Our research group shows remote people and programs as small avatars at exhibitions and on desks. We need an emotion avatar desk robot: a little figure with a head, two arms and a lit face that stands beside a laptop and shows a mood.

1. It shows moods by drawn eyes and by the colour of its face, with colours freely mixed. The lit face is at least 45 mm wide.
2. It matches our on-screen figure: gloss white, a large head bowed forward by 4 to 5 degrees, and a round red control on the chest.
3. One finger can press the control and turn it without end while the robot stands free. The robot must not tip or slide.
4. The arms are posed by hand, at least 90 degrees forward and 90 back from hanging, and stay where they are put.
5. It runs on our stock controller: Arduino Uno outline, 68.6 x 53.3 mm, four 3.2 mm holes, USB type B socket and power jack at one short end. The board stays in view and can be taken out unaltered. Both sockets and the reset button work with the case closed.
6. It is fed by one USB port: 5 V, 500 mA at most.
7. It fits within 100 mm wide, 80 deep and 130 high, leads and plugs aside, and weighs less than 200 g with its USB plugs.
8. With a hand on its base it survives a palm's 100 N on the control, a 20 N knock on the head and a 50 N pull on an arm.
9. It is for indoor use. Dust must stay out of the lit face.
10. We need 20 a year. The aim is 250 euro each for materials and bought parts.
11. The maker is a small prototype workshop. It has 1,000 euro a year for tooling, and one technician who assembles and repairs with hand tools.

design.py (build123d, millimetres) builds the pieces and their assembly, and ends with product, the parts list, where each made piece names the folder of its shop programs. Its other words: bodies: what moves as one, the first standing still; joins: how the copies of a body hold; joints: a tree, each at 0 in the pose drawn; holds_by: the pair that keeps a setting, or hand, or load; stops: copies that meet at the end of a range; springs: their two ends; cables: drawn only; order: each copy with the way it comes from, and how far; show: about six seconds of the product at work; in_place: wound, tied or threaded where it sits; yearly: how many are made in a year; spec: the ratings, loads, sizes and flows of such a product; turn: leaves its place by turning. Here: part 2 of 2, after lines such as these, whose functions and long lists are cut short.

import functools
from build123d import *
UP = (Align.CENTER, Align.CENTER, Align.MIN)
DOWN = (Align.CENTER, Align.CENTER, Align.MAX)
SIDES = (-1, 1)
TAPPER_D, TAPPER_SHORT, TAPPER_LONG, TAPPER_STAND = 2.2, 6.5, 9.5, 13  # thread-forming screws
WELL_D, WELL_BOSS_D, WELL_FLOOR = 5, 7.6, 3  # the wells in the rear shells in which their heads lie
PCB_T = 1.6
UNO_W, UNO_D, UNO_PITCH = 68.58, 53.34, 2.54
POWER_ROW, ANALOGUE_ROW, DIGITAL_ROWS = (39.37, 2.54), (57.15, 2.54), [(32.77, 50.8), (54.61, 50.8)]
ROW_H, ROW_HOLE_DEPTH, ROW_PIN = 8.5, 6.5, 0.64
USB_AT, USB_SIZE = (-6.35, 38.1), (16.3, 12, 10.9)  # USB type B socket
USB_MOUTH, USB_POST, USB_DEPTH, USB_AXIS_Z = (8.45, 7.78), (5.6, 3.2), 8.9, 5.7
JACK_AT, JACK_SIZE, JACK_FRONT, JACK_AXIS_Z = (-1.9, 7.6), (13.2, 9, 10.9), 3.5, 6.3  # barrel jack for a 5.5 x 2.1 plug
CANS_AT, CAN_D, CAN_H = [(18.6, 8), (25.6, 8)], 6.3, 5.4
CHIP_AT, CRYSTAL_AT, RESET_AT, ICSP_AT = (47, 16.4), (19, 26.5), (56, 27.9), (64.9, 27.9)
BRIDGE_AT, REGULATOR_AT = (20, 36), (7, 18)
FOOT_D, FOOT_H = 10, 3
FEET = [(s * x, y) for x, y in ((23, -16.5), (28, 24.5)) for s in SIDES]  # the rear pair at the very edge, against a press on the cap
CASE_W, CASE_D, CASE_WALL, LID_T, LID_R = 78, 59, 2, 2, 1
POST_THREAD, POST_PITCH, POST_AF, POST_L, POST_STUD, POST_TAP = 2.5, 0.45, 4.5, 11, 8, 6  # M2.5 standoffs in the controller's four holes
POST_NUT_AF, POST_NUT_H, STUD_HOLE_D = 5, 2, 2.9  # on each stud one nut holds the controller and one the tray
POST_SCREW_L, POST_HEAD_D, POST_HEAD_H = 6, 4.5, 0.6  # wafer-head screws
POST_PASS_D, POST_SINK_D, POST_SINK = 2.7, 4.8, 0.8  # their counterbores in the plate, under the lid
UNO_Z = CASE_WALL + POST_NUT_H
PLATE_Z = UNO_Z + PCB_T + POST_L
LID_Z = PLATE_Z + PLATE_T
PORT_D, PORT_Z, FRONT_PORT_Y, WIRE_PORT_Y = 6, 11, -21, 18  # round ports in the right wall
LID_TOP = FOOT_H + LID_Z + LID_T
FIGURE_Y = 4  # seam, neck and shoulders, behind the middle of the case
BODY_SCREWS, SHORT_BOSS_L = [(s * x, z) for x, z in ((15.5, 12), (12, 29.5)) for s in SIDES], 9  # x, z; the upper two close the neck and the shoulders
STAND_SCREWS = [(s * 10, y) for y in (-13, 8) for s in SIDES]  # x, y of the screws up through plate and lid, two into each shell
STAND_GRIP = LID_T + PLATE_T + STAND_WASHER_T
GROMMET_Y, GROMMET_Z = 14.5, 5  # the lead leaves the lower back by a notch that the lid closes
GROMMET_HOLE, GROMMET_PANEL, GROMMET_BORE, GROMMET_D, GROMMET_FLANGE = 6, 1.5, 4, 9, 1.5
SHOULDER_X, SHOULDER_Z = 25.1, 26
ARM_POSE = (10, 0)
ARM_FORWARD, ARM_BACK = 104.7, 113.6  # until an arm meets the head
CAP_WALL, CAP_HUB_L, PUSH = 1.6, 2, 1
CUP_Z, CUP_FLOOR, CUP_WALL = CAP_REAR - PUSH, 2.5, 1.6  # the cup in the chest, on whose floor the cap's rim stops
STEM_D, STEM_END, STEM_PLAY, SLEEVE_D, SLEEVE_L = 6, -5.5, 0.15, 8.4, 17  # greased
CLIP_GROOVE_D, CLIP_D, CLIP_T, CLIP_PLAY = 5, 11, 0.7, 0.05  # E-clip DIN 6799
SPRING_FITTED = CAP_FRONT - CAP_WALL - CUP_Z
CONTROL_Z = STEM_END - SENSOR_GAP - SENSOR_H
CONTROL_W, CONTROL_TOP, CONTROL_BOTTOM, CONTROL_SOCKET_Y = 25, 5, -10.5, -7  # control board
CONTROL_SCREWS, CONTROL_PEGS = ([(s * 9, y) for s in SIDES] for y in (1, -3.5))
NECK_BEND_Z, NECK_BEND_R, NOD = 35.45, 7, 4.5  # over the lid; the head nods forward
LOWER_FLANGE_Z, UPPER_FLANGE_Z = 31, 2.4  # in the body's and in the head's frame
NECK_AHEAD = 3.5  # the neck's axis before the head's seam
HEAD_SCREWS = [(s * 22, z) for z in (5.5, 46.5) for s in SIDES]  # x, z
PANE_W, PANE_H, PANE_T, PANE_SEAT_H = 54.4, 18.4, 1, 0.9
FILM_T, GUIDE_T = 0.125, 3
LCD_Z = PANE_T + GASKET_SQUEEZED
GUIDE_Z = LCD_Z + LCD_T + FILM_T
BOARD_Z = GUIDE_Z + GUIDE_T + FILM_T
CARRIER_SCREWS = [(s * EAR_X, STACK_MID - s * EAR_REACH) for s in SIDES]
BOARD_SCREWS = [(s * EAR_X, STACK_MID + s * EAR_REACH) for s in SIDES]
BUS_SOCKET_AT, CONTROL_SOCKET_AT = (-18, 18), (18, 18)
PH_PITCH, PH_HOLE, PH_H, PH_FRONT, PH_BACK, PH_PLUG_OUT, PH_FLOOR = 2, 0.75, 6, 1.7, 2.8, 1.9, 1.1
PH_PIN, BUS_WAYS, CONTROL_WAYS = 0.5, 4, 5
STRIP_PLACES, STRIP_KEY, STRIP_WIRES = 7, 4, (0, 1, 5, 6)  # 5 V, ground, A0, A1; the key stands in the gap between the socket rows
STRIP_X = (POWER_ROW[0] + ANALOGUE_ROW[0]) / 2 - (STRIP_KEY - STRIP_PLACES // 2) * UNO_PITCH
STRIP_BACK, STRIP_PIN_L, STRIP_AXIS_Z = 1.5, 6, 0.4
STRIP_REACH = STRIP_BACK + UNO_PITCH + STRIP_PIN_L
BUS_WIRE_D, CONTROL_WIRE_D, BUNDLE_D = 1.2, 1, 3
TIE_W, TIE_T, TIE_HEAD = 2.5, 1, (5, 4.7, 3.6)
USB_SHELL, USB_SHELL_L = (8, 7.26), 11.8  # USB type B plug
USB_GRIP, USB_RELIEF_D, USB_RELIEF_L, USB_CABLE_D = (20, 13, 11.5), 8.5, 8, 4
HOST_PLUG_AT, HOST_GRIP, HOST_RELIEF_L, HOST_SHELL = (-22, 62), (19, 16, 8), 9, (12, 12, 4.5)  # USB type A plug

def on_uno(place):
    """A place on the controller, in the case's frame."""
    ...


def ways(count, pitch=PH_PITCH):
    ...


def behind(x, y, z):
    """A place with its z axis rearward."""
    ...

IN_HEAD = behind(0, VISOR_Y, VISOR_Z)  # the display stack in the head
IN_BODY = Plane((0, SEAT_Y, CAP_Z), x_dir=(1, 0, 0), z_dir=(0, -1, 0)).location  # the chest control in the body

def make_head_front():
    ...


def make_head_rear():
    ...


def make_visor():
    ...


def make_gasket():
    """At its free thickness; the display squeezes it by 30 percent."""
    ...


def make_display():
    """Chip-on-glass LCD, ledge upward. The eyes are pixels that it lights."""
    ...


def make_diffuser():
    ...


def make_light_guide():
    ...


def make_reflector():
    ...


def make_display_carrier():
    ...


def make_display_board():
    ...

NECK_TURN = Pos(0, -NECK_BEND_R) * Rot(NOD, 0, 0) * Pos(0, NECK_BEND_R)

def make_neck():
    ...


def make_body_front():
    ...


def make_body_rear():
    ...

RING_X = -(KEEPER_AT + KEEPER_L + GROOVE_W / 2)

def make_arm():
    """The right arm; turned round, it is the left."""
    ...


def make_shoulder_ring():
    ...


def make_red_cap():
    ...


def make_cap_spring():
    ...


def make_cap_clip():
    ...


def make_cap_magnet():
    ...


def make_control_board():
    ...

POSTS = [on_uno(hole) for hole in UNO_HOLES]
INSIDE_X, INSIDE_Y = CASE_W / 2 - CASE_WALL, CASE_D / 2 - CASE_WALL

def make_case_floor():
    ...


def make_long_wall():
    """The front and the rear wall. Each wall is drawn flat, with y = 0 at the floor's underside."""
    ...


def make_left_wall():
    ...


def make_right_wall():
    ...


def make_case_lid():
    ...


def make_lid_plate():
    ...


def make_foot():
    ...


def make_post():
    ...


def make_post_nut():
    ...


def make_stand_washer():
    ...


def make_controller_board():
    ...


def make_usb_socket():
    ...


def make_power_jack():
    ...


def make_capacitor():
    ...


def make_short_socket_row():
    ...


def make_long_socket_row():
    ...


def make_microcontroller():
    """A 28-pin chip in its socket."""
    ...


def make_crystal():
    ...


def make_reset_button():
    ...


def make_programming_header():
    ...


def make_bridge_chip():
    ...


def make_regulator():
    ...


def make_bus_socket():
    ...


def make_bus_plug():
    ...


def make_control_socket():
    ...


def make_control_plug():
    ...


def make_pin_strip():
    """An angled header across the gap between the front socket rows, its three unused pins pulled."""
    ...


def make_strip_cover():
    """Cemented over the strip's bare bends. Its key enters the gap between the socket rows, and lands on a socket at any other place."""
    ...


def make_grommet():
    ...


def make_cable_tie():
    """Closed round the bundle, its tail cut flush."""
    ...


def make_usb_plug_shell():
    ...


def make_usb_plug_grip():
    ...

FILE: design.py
def make_host_plug_grip():
    with BuildPart() as grip:
        Box(*HOST_GRIP, align=(Align.MIN, Align.CENTER, Align.CENTER))
        fillet(grip.edges(), 1.5)
        with Locations(Plane.YZ):
            Cone(USB_CABLE_D / 2 + 0.4, USB_CABLE_D / 2 + 1.2, HOST_RELIEF_L, align=DOWN)
    return grip.part


def make_host_plug_shell():
    length, width, height = HOST_SHELL
    with BuildPart() as shell:
        Box(length, width, height, align=(Align.MIN, Align.CENTER, Align.CENTER))
        with Locations((length, 0)):
            Box(9, width - 0.6, 1.95, align=(Align.MAX, Align.CENTER, Align.MIN), mode=Mode.SUBTRACT)
    return shell.part


def pan_screw(d, length, head_d, head_h, point=0.0):
    with BuildPart() as screw:
        Cylinder(head_d / 2, head_h, align=UP)
        fillet(screw.edges().group_by(Axis.Z)[-1], head_h / 2)
        Cylinder(d / 2, length - point, align=DOWN)
        if point:
            with Locations((0, 0, -length)):
                Cone(0.2, d / 2, point, align=UP)
        with Locations((0, 0, head_h)):  # cross recess
            Box(head_d / 2, d / 4, head_h / 2, align=DOWN, mode=Mode.SUBTRACT)
            Box(d / 4, head_d / 2, head_h / 2, align=DOWN, mode=Mode.SUBTRACT)
    return screw.part


def make_long_screw():
    return pan_screw(TAPPER_D, TAPPER_LONG, 4.2, 1.8, 1.76)


def make_short_screw():
    return pan_screw(TAPPER_D, TAPPER_SHORT, 4.2, 1.8, 1.76)


def make_stand_screw():
    return pan_screw(TAPPER_D, TAPPER_STAND, 4.2, 1.8, 1.76)


def make_post_screw():
    return pan_screw(POST_THREAD, POST_SCREW_L, POST_HEAD_D, POST_HEAD_H)


# ---------------------------------------------------------------- places

TRAY = Pos(0, 0, FOOT_H)
PLATE, LID = TRAY * Pos(Z=PLATE_Z), TRAY * Pos(Z=LID_Z)
LONG_WALLS = [TRAY * Plane.XZ.offset(y).location for y in (INSIDE_Y, -CASE_D / 2)]
LEFT_WALL, RIGHT_WALL = (TRAY * Plane.YZ.offset(x).location for x in (-CASE_W / 2, INSIDE_X))
UNO = TRAY * Pos(*on_uno((0, 0)), UNO_Z + PCB_T)
STRIP = UNO * Pos(STRIP_X, POWER_ROW[1], ROW_H)
USB_PLUG = UNO * Pos(USB_AT[0] + USB_DEPTH - USB_SHELL_L, USB_AT[1], USB_AXIS_Z)
HOST_PLUG = Pos(*HOST_PLUG_AT, HOST_GRIP[2] / 2)
BODY = Pos(0, FIGURE_Y, LID_TOP)
GROMMET = BODY * behind(0, GROMMET_Y, GROMMET_Z)
BODY_TIE = BODY * Pos(0, GROMMET_Y - GROMMET_PANEL - GROMMET_FLANGE - TIE_HEAD[1] / 2, GROMMET_Z) * Rot(0, 180, 0)
PORT_TIE = TRAY * Pos(INSIDE_X - TIE_HEAD[1] / 2, WIRE_PORT_Y, PORT_Z) * Rot(0, 0, 90) * Rot(0, 90, 0)
ARMS = [BODY * Pos(s * SHOULDER_X, 0, SHOULDER_Z) * Rot(-pose, 0, 0) * Rot(0, 0, 90 - 90 * s) for s, pose in zip(SIDES, ARM_POSE)]
CONTROL = BODY * IN_BODY
CONTROL_BOARD = CONTROL * Pos(Z=CONTROL_Z - PCB_T)
BODY_SOCKET = CONTROL_BOARD * Pos(0, CONTROL_SOCKET_Y) * Rot(0, 180, 0)
NECK = BODY * Pos(Z=NECK_BEND_Z)
HEAD = NECK * NECK_TURN * Pos(0, NECK_AHEAD)
DISPLAY = HEAD * IN_HEAD
BUS_SOCKET, HEAD_SOCKET = (DISPLAY * Pos(*at, BOARD_Z + PCB_T) for at in (BUS_SOCKET_AT, CONTROL_SOCKET_AT))

if __name__ == "__main__":
    arm, shoulder_ring, foot, capacitor = make_arm(), make_shoulder_ring(), make_foot(), make_capacitor()
    short_row, long_row, control_socket, control_plug = make_short_socket_row(), make_long_socket_row(), make_control_socket(), make_control_plug()
    long_screw, short_screw, stand_screw, stand_washer, cable_tie = make_long_screw(), make_short_screw(), make_stand_screw(), make_stand_washer(), make_cable_tie()
    long_wall, post, post_screw, post_nut = make_long_wall(), make_post(), make_post_screw(), make_post_nut()
    assembly = Compound(children=[
        TRAY * make_case_floor(),  # Case floor-1
        *[place * long_wall for place in LONG_WALLS],  # Long wall
        LEFT_WALL * make_left_wall(),  # Left wall-1
        RIGHT_WALL * make_right_wall(),  # Right wall-1
        LID * make_case_lid(),  # Case lid-1
        PLATE * make_lid_plate(),  # Lid plate-1
        *[TRAY * Pos(at) * foot for at in FEET],  # Foot
        *[PLATE * Pos(x, y, -POST_L) * post for x, y in POSTS],  # Post
        *[LID * Pos(x, y, -POST_SINK) * post_screw for x, y in POSTS],  # Post screw
        *[TRAY * Pos(x, y, z) * post_nut for z in (CASE_WALL, -POST_NUT_H) for x, y in POSTS],  # Post nut
        UNO * make_controller_board(),  # Controller board-1
        UNO * Pos(USB_AT) * make_usb_socket(),  # USB socket-1
        UNO * Pos(JACK_AT) * make_power_jack(),  # Power jack-1
        *[UNO * Pos(at) * capacitor for at in CANS_AT],  # Capacitor
        *[UNO * Pos(at) * short_row for at in (POWER_ROW, ANALOGUE_ROW)],  # Short socket row
        *[UNO * Pos(at) * long_row for at in DIGITAL_ROWS],  # Long socket row
        UNO * Pos(CHIP_AT) * make_microcontroller(),  # Microcontroller-1
        UNO * Pos(CRYSTAL_AT) * make_crystal(),  # Crystal-1
        UNO * Pos(RESET_AT) * make_reset_button(),  # Reset button-1
        UNO * Pos(ICSP_AT) * make_programming_header(),  # Programming header-1
        UNO * Pos(BRIDGE_AT) * make_bridge_chip(),  # Bridge chip-1
        UNO * Pos(REGULATOR_AT) * make_regulator(),  # Regulator-1
        STRIP * make_pin_strip(),  # Pin strip-1
        STRIP * make_strip_cover(),  # Strip cover-1
        USB_PLUG * make_usb_plug_shell(),  # USB plug shell-1
        USB_PLUG * make_usb_plug_grip(),  # USB plug grip-1
        HOST_PLUG * make_host_plug_grip(),  # Host plug grip-1
        HOST_PLUG * Pos(HOST_GRIP[0], 0) * make_host_plug_shell(),  # Host plug shell-1
        BODY * make_body_front(),  # Body front-1
        BODY * make_body_rear(),  # Body rear-1
        *[BODY * behind(x, WELL_FLOOR, z) * long_screw for x, z in BODY_SCREWS],  # Body screw
        *[BODY * Pos(x, y, -STAND_GRIP) * stand_washer for x, y in STAND_SCREWS],  # Stand washer
        *[BODY * Pos(x, y, -STAND_GRIP) * Rot(180, 0, 0) * stand_screw for x, y in STAND_SCREWS],  # Stand screw
        GROMMET * make_grommet(),  # Grommet-1
        *[place * cable_tie for place in (BODY_TIE, PORT_TIE)],  # Cable tie
        *[place * arm for place in ARMS],  # Arm
        *[place * Pos(RING_X, 0) * Rot(0, 90, 0) * shoulder_ring for place in ARMS],  # Shoulder ring
        CONTROL * make_red_cap(),  # Red cap-1
        CONTROL * Pos(Z=CUP_Z) * make_cap_spring(),  # Cap spring-1
        CONTROL * Pos(Z=-CLIP_T) * Rot(0, 0, 90) * make_cap_clip(),  # Cap clip-1
        CONTROL * Pos(Z=STEM_END) * make_cap_magnet(),  # Cap magnet-1
        *[CONTROL_BOARD * Pos(at) * Rot(180, 0, 0) * short_screw for at in CONTROL_SCREWS],  # Control screw
        CONTROL_BOARD * make_control_board(),  # Control board-1
        *[place * control_socket for place in (BODY_SOCKET, HEAD_SOCKET)],  # Control socket
        *[place * control_plug for place in (BODY_SOCKET, HEAD_SOCKET)],  # Control plug
        NECK * make_neck(),  # Neck-1
        HEAD * make_head_front(),  # Head front-1
        HEAD * make_head_rear(),  # Head rear-1
        *[HEAD * behind(x, WELL_FLOOR, z) * long_screw for x, z in HEAD_SCREWS],  # Head screw
        DISPLAY * make_visor(),  # Visor-1
        DISPLAY * Pos(Z=PANE_T) * make_gasket(),  # Gasket-1
        DISPLAY * make_display_carrier(),  # Display carrier-1
        DISPLAY * Pos(Z=LCD_Z) * make_display(),  # Display-1
        DISPLAY * Pos(Z=GUIDE_Z - FILM_T) * make_diffuser(),  # Diffuser-1
        DISPLAY * Pos(Z=GUIDE_Z) * make_light_guide(),  # Light guide-1
        DISPLAY * Pos(Z=GUIDE_Z + GUIDE_T) * make_reflector(),  # Reflector-1
        DISPLAY * Pos(Z=BOARD_Z) * make_display_board(),  # Display board-1
        *[DISPLAY * Pos(x, y, BOARD_Z) * short_screw for x, y in CARRIER_SCREWS],  # Carrier screw
        *[DISPLAY * Pos(x, y, BOARD_Z + PCB_T) * short_screw for x, y in BOARD_SCREWS],  # Board screw
        BUS_SOCKET * make_bus_socket(),  # Bus socket-1
        BUS_SOCKET * make_bus_plug(),  # Bus plug-1
    ])


# ---------------------------------------------------------------- the product


def spot(place, x=0.0, y=0.0, z=0.0):
    return [round(v, 2) for v in (place * Pos(x, y, z)).position]


def way(place, x=0.0, y=0.0, z=0.0):
    return [round(v, 4) for v in ((place * Pos(x, y, z)).position - place.position).normalized()]


def through(place, at, heading):
    return ["frame", spot(place, *at), way(place, *heading)]


def bus_wire(k):
    """From the display board down the neck, out of the back, round the case's right rear corner and in to the controller."""
    pin, lane, strip = ways(BUS_WAYS)[k], ways(BUS_WAYS, BUS_WIRE_D + 0.1)[k], ways(STRIP_PLACES, UNO_PITCH)[STRIP_WIRES[k]]
    u, v = (BUS_WIRE_D / 2 * s for s in ((-1, 1), (-1, -1), (1, -1), (1, 1))[k])  # its place in the bundle
    return [
        through(BUS_SOCKET, (pin, 0, PH_H + PH_PLUG_OUT), (0, 0, 1)),
        through(HEAD, (9 - pin, -3, 24), (-0.5, 0, -1)),
        through(HEAD, (-lane, -0.7 - NECK_AHEAD, 6), (0, 0, -1)),
        through(BODY, (-lane, -0.7, LOWER_FLANGE_Z), (0.1, 0, -1)),
        through(BODY, (9 - u, 2 - v, 20), (0, 0, -1)),
        through(BODY, (8 - u, 1 - v, 11), (-0.5, 0, -1)),
        through(BODY_TIE, (u, -TIE_W / 2, -v), (0, 1, 0)),
        through(GROMMET, (u, v, GROMMET_FLANGE), (0, 0, 1)),
        through(LID, (9, 34 + u, 1 + v), (1, 0.1, -0.6)),
        through(LID, (21, 34 + u, -2 + v), (1, -0.1, 0.15)),
        through(LID, (34, 32.5 + u, 1.5 + v), (1, -0.1, -0.2)),
        through(LID, (45, 31 + u, -2.5 + v), (1, -0.3, -0.35)),
        through(LID, (50 + u, 25.5, -8.5 + v), (0, -1, -0.7)),
        through(TRAY, (CASE_W / 2 + 5, WIRE_PORT_Y - u, PORT_Z - 1.2 + v), (-1, 0, 0.3)),
        through(TRAY, (INSIDE_X - TIE_HEAD[1], WIRE_PORT_Y - u, PORT_Z + v), (-1, 0, 0)),
        through(TRAY, (21 + lane, 9 - lane, PORT_Z + 2.5), (-0.7, -1, 0)),
        through(STRIP, (strip, 2 * STRIP_REACH, STRIP_AXIS_Z), (0, -1, 0)),
        through(STRIP, (strip, STRIP_REACH, STRIP_AXIS_Z), (0, -1, 0)),
    ]


def control_wire(k):
    """From the control board up the neck to the display board."""
    pin, lane = ways(CONTROL_WAYS)[k], ways(CONTROL_WAYS, CONTROL_WIRE_D + 0.1)[k]
    return [
        through(BODY_SOCKET, (pin, 0, PH_H + PH_PLUG_OUT), (0, 0, 1)),
        through(BODY, (-0.8 * pin, 9, 19.5), (0, 0, 1)),
        through(BODY, (-lane, 0.9, LOWER_FLANGE_Z - 1), (0, 0, 1)),
        through(HEAD, (-lane, 0.9 - NECK_AHEAD, 6), (0, 0, 1)),
        through(HEAD, (-9 - pin, -3, 24), (-0.5, 0, 1)),
        through(HEAD_SOCKET, (pin, 0, PH_H + PH_PLUG_OUT), (0, 0, -1)),
    ]


def copies(name, count):
    return [f"{name}-{k + 1}" for k in range(count)]


def put(names, way_in, travel):
    return {"put": [names] if isinstance(names, str) else names, "from": way_in, "travel": travel}


def made(name, material, finish, **more):
    return {name: {"folder": name.lower().replace(" ", "_"), "material": material, "finish": finish, **more}}


def bought(name, sold_as, material, finish, grams, **more):
    return {name: {"bought": sold_as, "material": material, "finish": finish, "grams": grams, **more}}


def thread(male, start, end):
    return {"male": male, "d": POST_THREAD, "pitch": POST_PITCH, "from": [0, 0, start], "to": [0, 0, end]}


WHITE, BEIGE = "#eeeeea gloss paint", "#c4b39c plastic"
ARDUINO = "Arduino controller board, Uno outline, ATmega328 16 MHz, 5 V from USB, 500 mA resettable fuse"
B_PLUG, A_PLUG = "USB plug, type B, moulded on a 4 mm cable, 5 V 1 A", "USB plug, USB-A, moulded on a 4 mm cable, 5 V 1 A"
CONTROLLER = ["Controller board-1", "USB socket-1", "Power jack-1", *copies("Capacitor", 2), *copies("Short socket row", 2), *copies("Long socket row", 2),
              "Microcontroller-1", "Crystal-1", "Reset button-1", "Programming header-1", "Bridge chip-1", "Regulator-1"]
FRONT, REAR, ABOVE, BELOW = [0, -1, 0], [0, 1, 0], [0, 0, 1], [0, 0, -1]
NAPE, FACE = way(HEAD, y=1), way(HEAD, y=-1)
ARM_JOINTS, END_WALLS = ("left shoulder", "right shoulder"), ["Left wall-1", "Right wall-1"]

product = {
    "name": "Emotion avatar desk robot",
    "yearly": 20,  # a laboratory's demonstrator, built by hand round a stock controller
    "pieces": {
        **made("Case floor", "acrylic", "clear"),
        **made("Long wall", "acrylic", "clear"),
        **made("Left wall", "acrylic", "clear"),
        **made("Right wall", "acrylic", "clear"),
        **made("Case lid", "acrylic", "clear"),
        **made("Lid plate", "acrylic", "clear"),
        **made("Strip cover", "resin", "black plastic"),
        **made("Body front", "resin", WHITE),
        **made("Body rear", "resin", WHITE),
        **made("Arm", "resin", WHITE),
        **made("Neck", "resin", "white plastic"),
        **made("Head front", "resin", WHITE),
        **made("Head rear", "resin", WHITE),
        **made("Red cap", "resin", "#b01c24 matt paint"),
        **made("Cap spring", "stainless steel 304", "stainless steel"),
        **made("Control board", "FR4", "green plastic"),
        **made("Visor", "acrylic", "clear"),
        **made("Gasket", "foam", "black foam"),
        **made("Display carrier", "resin", "black plastic"),
        **made("Diffuser", "PET", "#e6e6e6 plastic"),
        **made("Light guide", "acrylic", "clear"),
        **made("Reflector", "PET", "white plastic"),
        **made("Display board", "FR4", "green plastic"),
        **bought("Display", "graphic LCD glass 132 x 32 dots, negative transmissive STN, contrast 5:1, 55 x 31, viewing area 51 x 15, ST7567, 10 pins, 3.3 V 1 mA", "glass", "#ee5fa7 plastic", 8),
        **bought("Cap magnet", "neodymium disc magnet 4 x 3, N42, magnetised across its diameter", "neodymium", "nickel", 0.28),
        **bought("Post", "male-female hexagon standoff M2.5 x 11 + 8, 4.5 across flats, black aluminium", "aluminium", "black anodised aluminium", 0.54,
                 threads=[thread(True, -1.5 * POST_PITCH, -POST_STUD), thread(False, POST_L, POST_L - POST_TAP)]),
        **bought("Post screw", "wafer-head machine screw M2.5 x 6, head 4.5 x 0.6, cross recess", "steel", "blackened steel", 0.27, threads=[thread(True, 0, -POST_SCREW_L)]),
        **bought("Controller board", ARDUINO, "FR4", "#12405e plastic", 12),
        **bought("USB socket", ARDUINO, "steel", "nickel", 3.2),
        **bought("Power jack", ARDUINO, "PBT", "black plastic", 1.4),
        **bought("Capacitor", ARDUINO, "aluminium", "aluminium", 0.3),
        **bought("Short socket row", ARDUINO, "PBT", "black plastic", 0.5),
        **bought("Long socket row", ARDUINO, "PBT", "black plastic", 0.65),
        **bought("Microcontroller", ARDUINO, "epoxy", "black plastic", 3.5),
        **bought("Crystal", ARDUINO, "steel", "nickel", 0.55),
        **bought("Reset button", ARDUINO, "steel", "nickel", 0.25),
        **bought("Programming header", ARDUINO, "PBT", "black plastic", 0.35),
        **bought("Bridge chip", ARDUINO, "epoxy", "black plastic", 0.2),
        **bought("Regulator", ARDUINO, "epoxy", "black plastic", 0.12),
        **bought("Pin strip", "pin header 1x7, 2.54 mm pitch, angled, long tails, 3 A", "PBT", "black plastic", 0.4),
        **bought("Bus socket", "JST PH socket B4B-PH-K, 4 ways, 2 A", "PA6", "#f2eedf plastic", 0.25),
        **bought("Bus plug", "JST PH plug PHR-4, 4 ways, keyed, 2 A", "PA6", "white plastic", 0.2),
        **bought("Control socket", "JST PH socket B5B-PH-K, 5 ways, 2 A", "PA6", "#f2eedf plastic", 0.3),
        **bought("Control plug", "JST PH plug PHR-5, 5 ways, keyed, 2 A", "PA6", "white plastic", 0.25),
        **bought("USB plug shell", B_PLUG, "steel", "nickel", 1.2),
        **bought("USB plug grip", B_PLUG, "PVC", BEIGE, 4.5),
        **bought("Host plug shell", A_PLUG, "steel", "nickel", 1.3),
        **bought("Host plug grip", A_PLUG, "PVC", BEIGE, 4.5),
        **bought("Grommet", "rubber grommet for a 6 mm hole, 6 x 4, 1.5 mm panel", "rubber", "white rubber", 0.23, flexible=True),
        **bought("Cable tie", "nylon tie, 2.5 wide, 80 N, closed on a 3 mm bundle", "pa66", "natural white nylon", 0.1),
        "Shoulder ring": {"bought": "ORING 6x1.5", "material": "rubber NBR"},
        "Cap clip": {"bought": "DIN6799 5"},
        **bought("Foot", "sticky silicone gel foot, round, 10 x 3, washable, self-adhesive top", "silicone", "#d8dad6 rubber", 0.24),  # against a hard push on the cap
        **{name: {"bought": "TAPPING 2.2x9.5"} for name in ("Head screw", "Body screw")},
        **{name: {"bought": "TAPPING 2.2x6.5"} for name in ("Control screw", "Carrier screw", "Board screw")},
        "Stand screw": {"bought": "TAPPING 2.2x13"},
        "Stand washer": {"bought": "NYLON M2"},  # captive on its screw's thread
        "Post nut": {"bought": "ISO4032 M2.5"},
    },
    "bodies": {"frame": ["Case floor-1"], "left arm": ["Arm-1", "Shoulder ring-1"], "right arm": ["Arm-2", "Shoulder ring-2"], "cap": ["Red cap-1", "Cap clip-1", "Cap magnet-1"]},
    "joins": [
        *[[wall, "Case floor-1", "glue"] for wall in (*END_WALLS, *copies("Long wall", 2))],  # acrylic cement, after annealing
        *[[end, wall, "glue"] for end in END_WALLS for wall in copies("Long wall", 2)],
        *[[foot, "Case floor-1", "glue"] for foot in copies("Foot", 4)],
        ["Visor-1", "Head front-1", "glue"], ["Gasket-1", "Visor-1", "glue"], ["Reflector-1", "Display board-1", "glue"],  # feet, gasket and reflector are self-adhesive
        *[[part, "Controller board-1", "solder"] for part in CONTROLLER[1:]],
        *[["Neck-1", shell, "glue"] for shell in ("Body front-1", "Head front-1")],  # the trapped flanges are bedded in silicone, which fills their play and peels off
        ["Cap magnet-1", "Red cap-1", "glue"], ["Strip cover-1", "Pin strip-1", "glue"],
        ["Control socket-1", "Control board-1", "solder"],
        *[[part, "Display board-1", "solder"] for part in ("Display-1", "Control socket-2", "Bus socket-1")],
        # Plugs are held by their sprung contacts
        ["Control plug-1", "Control socket-1", "press"], ["Control plug-2", "Control socket-2", "press"], ["Bus plug-1", "Bus socket-1", "press"],
        *[["Pin strip-1", row, "press"] for row in copies("Short socket row", 2)],
        ["USB plug shell-1", "USB socket-1", "press"],
    ],
    "joints": [
        *[{"name": name, "type": "hinge", "on": "frame", "moves": body, "at": spot(place), "axis": [-1, 0, 0], "range": [-ARM_BACK - pose, ARM_FORWARD - pose], "holds_by": [ring, "Body front-1"]}
          for name, body, place, pose, ring in zip(ARM_JOINTS, ("left arm", "right arm"), ARMS, ARM_POSE, copies("Shoulder ring", 2))],
        {"name": "cap", "type": "turn-slide", "on": "frame", "moves": "cap", "at": spot(CONTROL), "axis": REAR, "range": {"slide": [0, PUSH], "turn": None}, "holds_by": ["Cap clip-1", "Body front-1"]},
    ],
    "stops": [
        *[{"joint": name, "at": at, "between": [arm, shell]}
          for name, arm, pose in zip(ARM_JOINTS, copies("Arm", 2), ARM_POSE) for at, shell in ((ARM_FORWARD - pose, "Head front-1"), (-ARM_BACK - pose, "Head rear-1"))],
        {"joint": "cap.slide", "at": 0, "between": ["Cap clip-1", "Body front-1"]},
        {"joint": "cap.slide", "at": PUSH, "between": ["Red cap-1", "Body front-1"]},
    ],
    "springs": [{"copy": "Cap spring-1", "from": ["frame", spot(CONTROL, z=CUP_Z)], "to": ["cap", spot(CONTROL, z=CUP_Z + SPRING_FITTED)]}],
    # No axis is driven, so there is no stop button: unplugging is the stop.
    # 5 V, 500 mA: host, USB lead, the controller's resettable fuse. The controller takes 50 mA.
    # 5 V, 200 mA: controller's 5 V and ground sockets, yellow and brown wires, the display board's reverse-supply guard; eight RGB LEDs on three transistors take 180 mA for white.
    # 3.3 V, 20 mA: the display board's regulator, for its microcontroller, the display and the control board.
    # Two-wire bus, clocked in software: A0 and A1, green and white wires, level shifters on the display board.
    # The cap's sensor, outputs A, B and push: control board, five-way harness up the neck, inputs of the display board.
    # Both leads are finished and tested first, the outer one with its grommet on. They are laid into the neck's slot, the body's notch and the right wall's slot.
    "cables": [
        {"d": USB_CABLE_D, "finish": BEIGE, "through": [
            through(USB_PLUG, (-USB_GRIP[0] - USB_RELIEF_L, 0, 0), (-1, 0, 0)),
            ["frame", [-97, 27, 15], [-0.25, 1, 0.1]], ["frame", [-92, 54, 19], [0.8, 1, 0.1]], ["frame", [-68, 62, 18], [1, 0, -0.25]],
            through(HOST_PLUG, (-HOST_RELIEF_L, 0, 0), (1, 0, 0))]},
        *[{"d": BUS_WIRE_D, "finish": f"{colour} plastic", "through": bus_wire(k)} for k, colour in enumerate(("#d9a53c", "#4a3326", "#2c6e35", "white"))],
        *[{"d": CONTROL_WIRE_D, "finish": f"{colour} plastic", "through": control_wire(k)} for k, colour in enumerate(("red", "black", "blue", "grey", "orange"))],
    ],
    "order": [
        {"group": "display board", "steps": [{"put": ["Display board-1"]}, put(["Bus socket-1", "Control socket-2"], NAPE, 10), put("Reflector-1", FACE, 10)]},
        # The board goes in last, and its screws press the stack against the gasket; only then are the display's pins soldered, from behind
        {"group": "face", "steps": [
            {"put": ["Head front-1"]}, *[put(f"{part}-1", NAPE, 40) for part in ("Visor", "Gasket", "Display carrier")], put(copies("Carrier screw", 2), NAPE, 40),
            *[put(f"{layer}-1", NAPE, 40) for layer in ("Display", "Diffuser", "Light guide")], put("@display board", NAPE, 40), put(copies("Board screw", 2), NAPE, 40)]},
        {"group": "control board", "steps": [{"put": ["Control board-1"]}, put("Control socket-1", REAR, 10)]},
        *[{"group": f"arm {k}", "steps": [{"put": [f"Arm-{k}"]}, put(f"Shoulder ring-{k}", [-s, 0, 0], 10)]} for k, s in enumerate(SIDES, 1)],
        {"group": "cap", "steps": [{"put": ["Red cap-1"]}, put("Cap magnet-1", REAR, 5)]},
        {"group": "strip", "steps": [{"put": ["Pin strip-1"]}, put("Strip cover-1", ABOVE, 10)]},
        {"group": "controller", "steps": [{"put": CONTROLLER}, put("@strip", ABOVE, 15)]},
        {"group": "plate", "steps": [{"put": ["Lid plate-1"]}, put(copies("Post", 4), BELOW, 5), put(copies("Post screw", 4), ABOVE, 10)]},
        {"group": "tray", "steps": [
            {"put": ["Case floor-1"]}, put(END_WALLS, ABOVE, 5), put("Long wall-1", FRONT, 5), put("Long wall-2", REAR, 5)]},
        {"group": "figure", "steps": [
            {"put": ["Body front-1"]}, put("Cap spring-1", FRONT, 20), put("@cap", FRONT, 25), {"put": ["Cap clip-1"], "path": [[0, 0, -8], [0, 20, 0]]},
            put("@control board", REAR, 20), put(copies("Control screw", 2), REAR, 25), put("Control plug-1", REAR, 15),
            put("Neck-1", REAR, 15), put("@arm 1", REAR, 15), put("@arm 2", REAR, 15), put("Body rear-1", REAR, 20), put(copies("Body screw", 4), REAR, 30),
            put("Grommet-1", BELOW, 12), {"put": ["Cable tie-1"], "in_place": "tied"},
            {"put": ["@face"], "path": [[12.5 * v for v in FACE], [0, 0, 20]]},
            put(["Bus plug-1", "Control plug-2"], NAPE, 30), put("Head rear-1", NAPE, 20), put(copies("Head screw", 4), NAPE, 35)]},
        # The figure lies head down in a cradle, and the case is built on to it
        {"put": ["@figure"]}, put("Case lid-1", BELOW, 10), put("@plate", BELOW, 10), put(copies("Stand washer", 4), BELOW, 20), put(copies("Stand screw", 4), BELOW, 30),
        put("@controller", BELOW, 25), put(copies("Post nut", 8)[:4], BELOW, 10), {"put": ["Cable tie-2"], "in_place": "tied"},
        put("@tray", BELOW, 25), put(copies("Post nut", 8)[4:], BELOW, 10), put(copies("Foot", 4), BELOW, 5),  # the feet follow the nuts, whose socket needs their room
        put(["USB plug shell-1", "USB plug grip-1"], [-1, 0, 0], 20), put(["Host plug grip-1", "Host plug shell-1"], ABOVE, 15),
    ],
    "show": [
        {"move": {"cap.slide": PUSH}, "seconds": 0.4},
        {"light": True, "move": {"cap.slide": 0}, "seconds": 0.6},
        {"move": {"cap.turn": 360}, "seconds": 1.4},
        {"move": {"left shoulder": 80, "right shoulder": 90}, "seconds": 1.2},
        {"move": {"left shoulder": 80, "right shoulder": -45}, "seconds": 1.2},
        {"move": {"left shoulder": 0, "right shoulder": 0, "cap.turn": 0}, "seconds": 1.2},
    ],
    "spec": {
        "grams": 167,  # an estimate: 155 for the robot and 12 for the USB plugs
        "size": [None, None, 115], "volts": 5, "watts": 1.25,
        "loads": [
            {"on": "Red cap-1", "newtons": 100, "way": REAR},  # a palm
            {"on": "Head front-1", "newtons": 20, "way": REAR, "at": spot(HEAD, 0, -30, 48)},  # a knock
            {"on": "Arm-2", "newtons": 50, "way": [1, 0, 0], "at": spot(ARMS[1], 4, 0, -16)}],  # a pull
    },
}
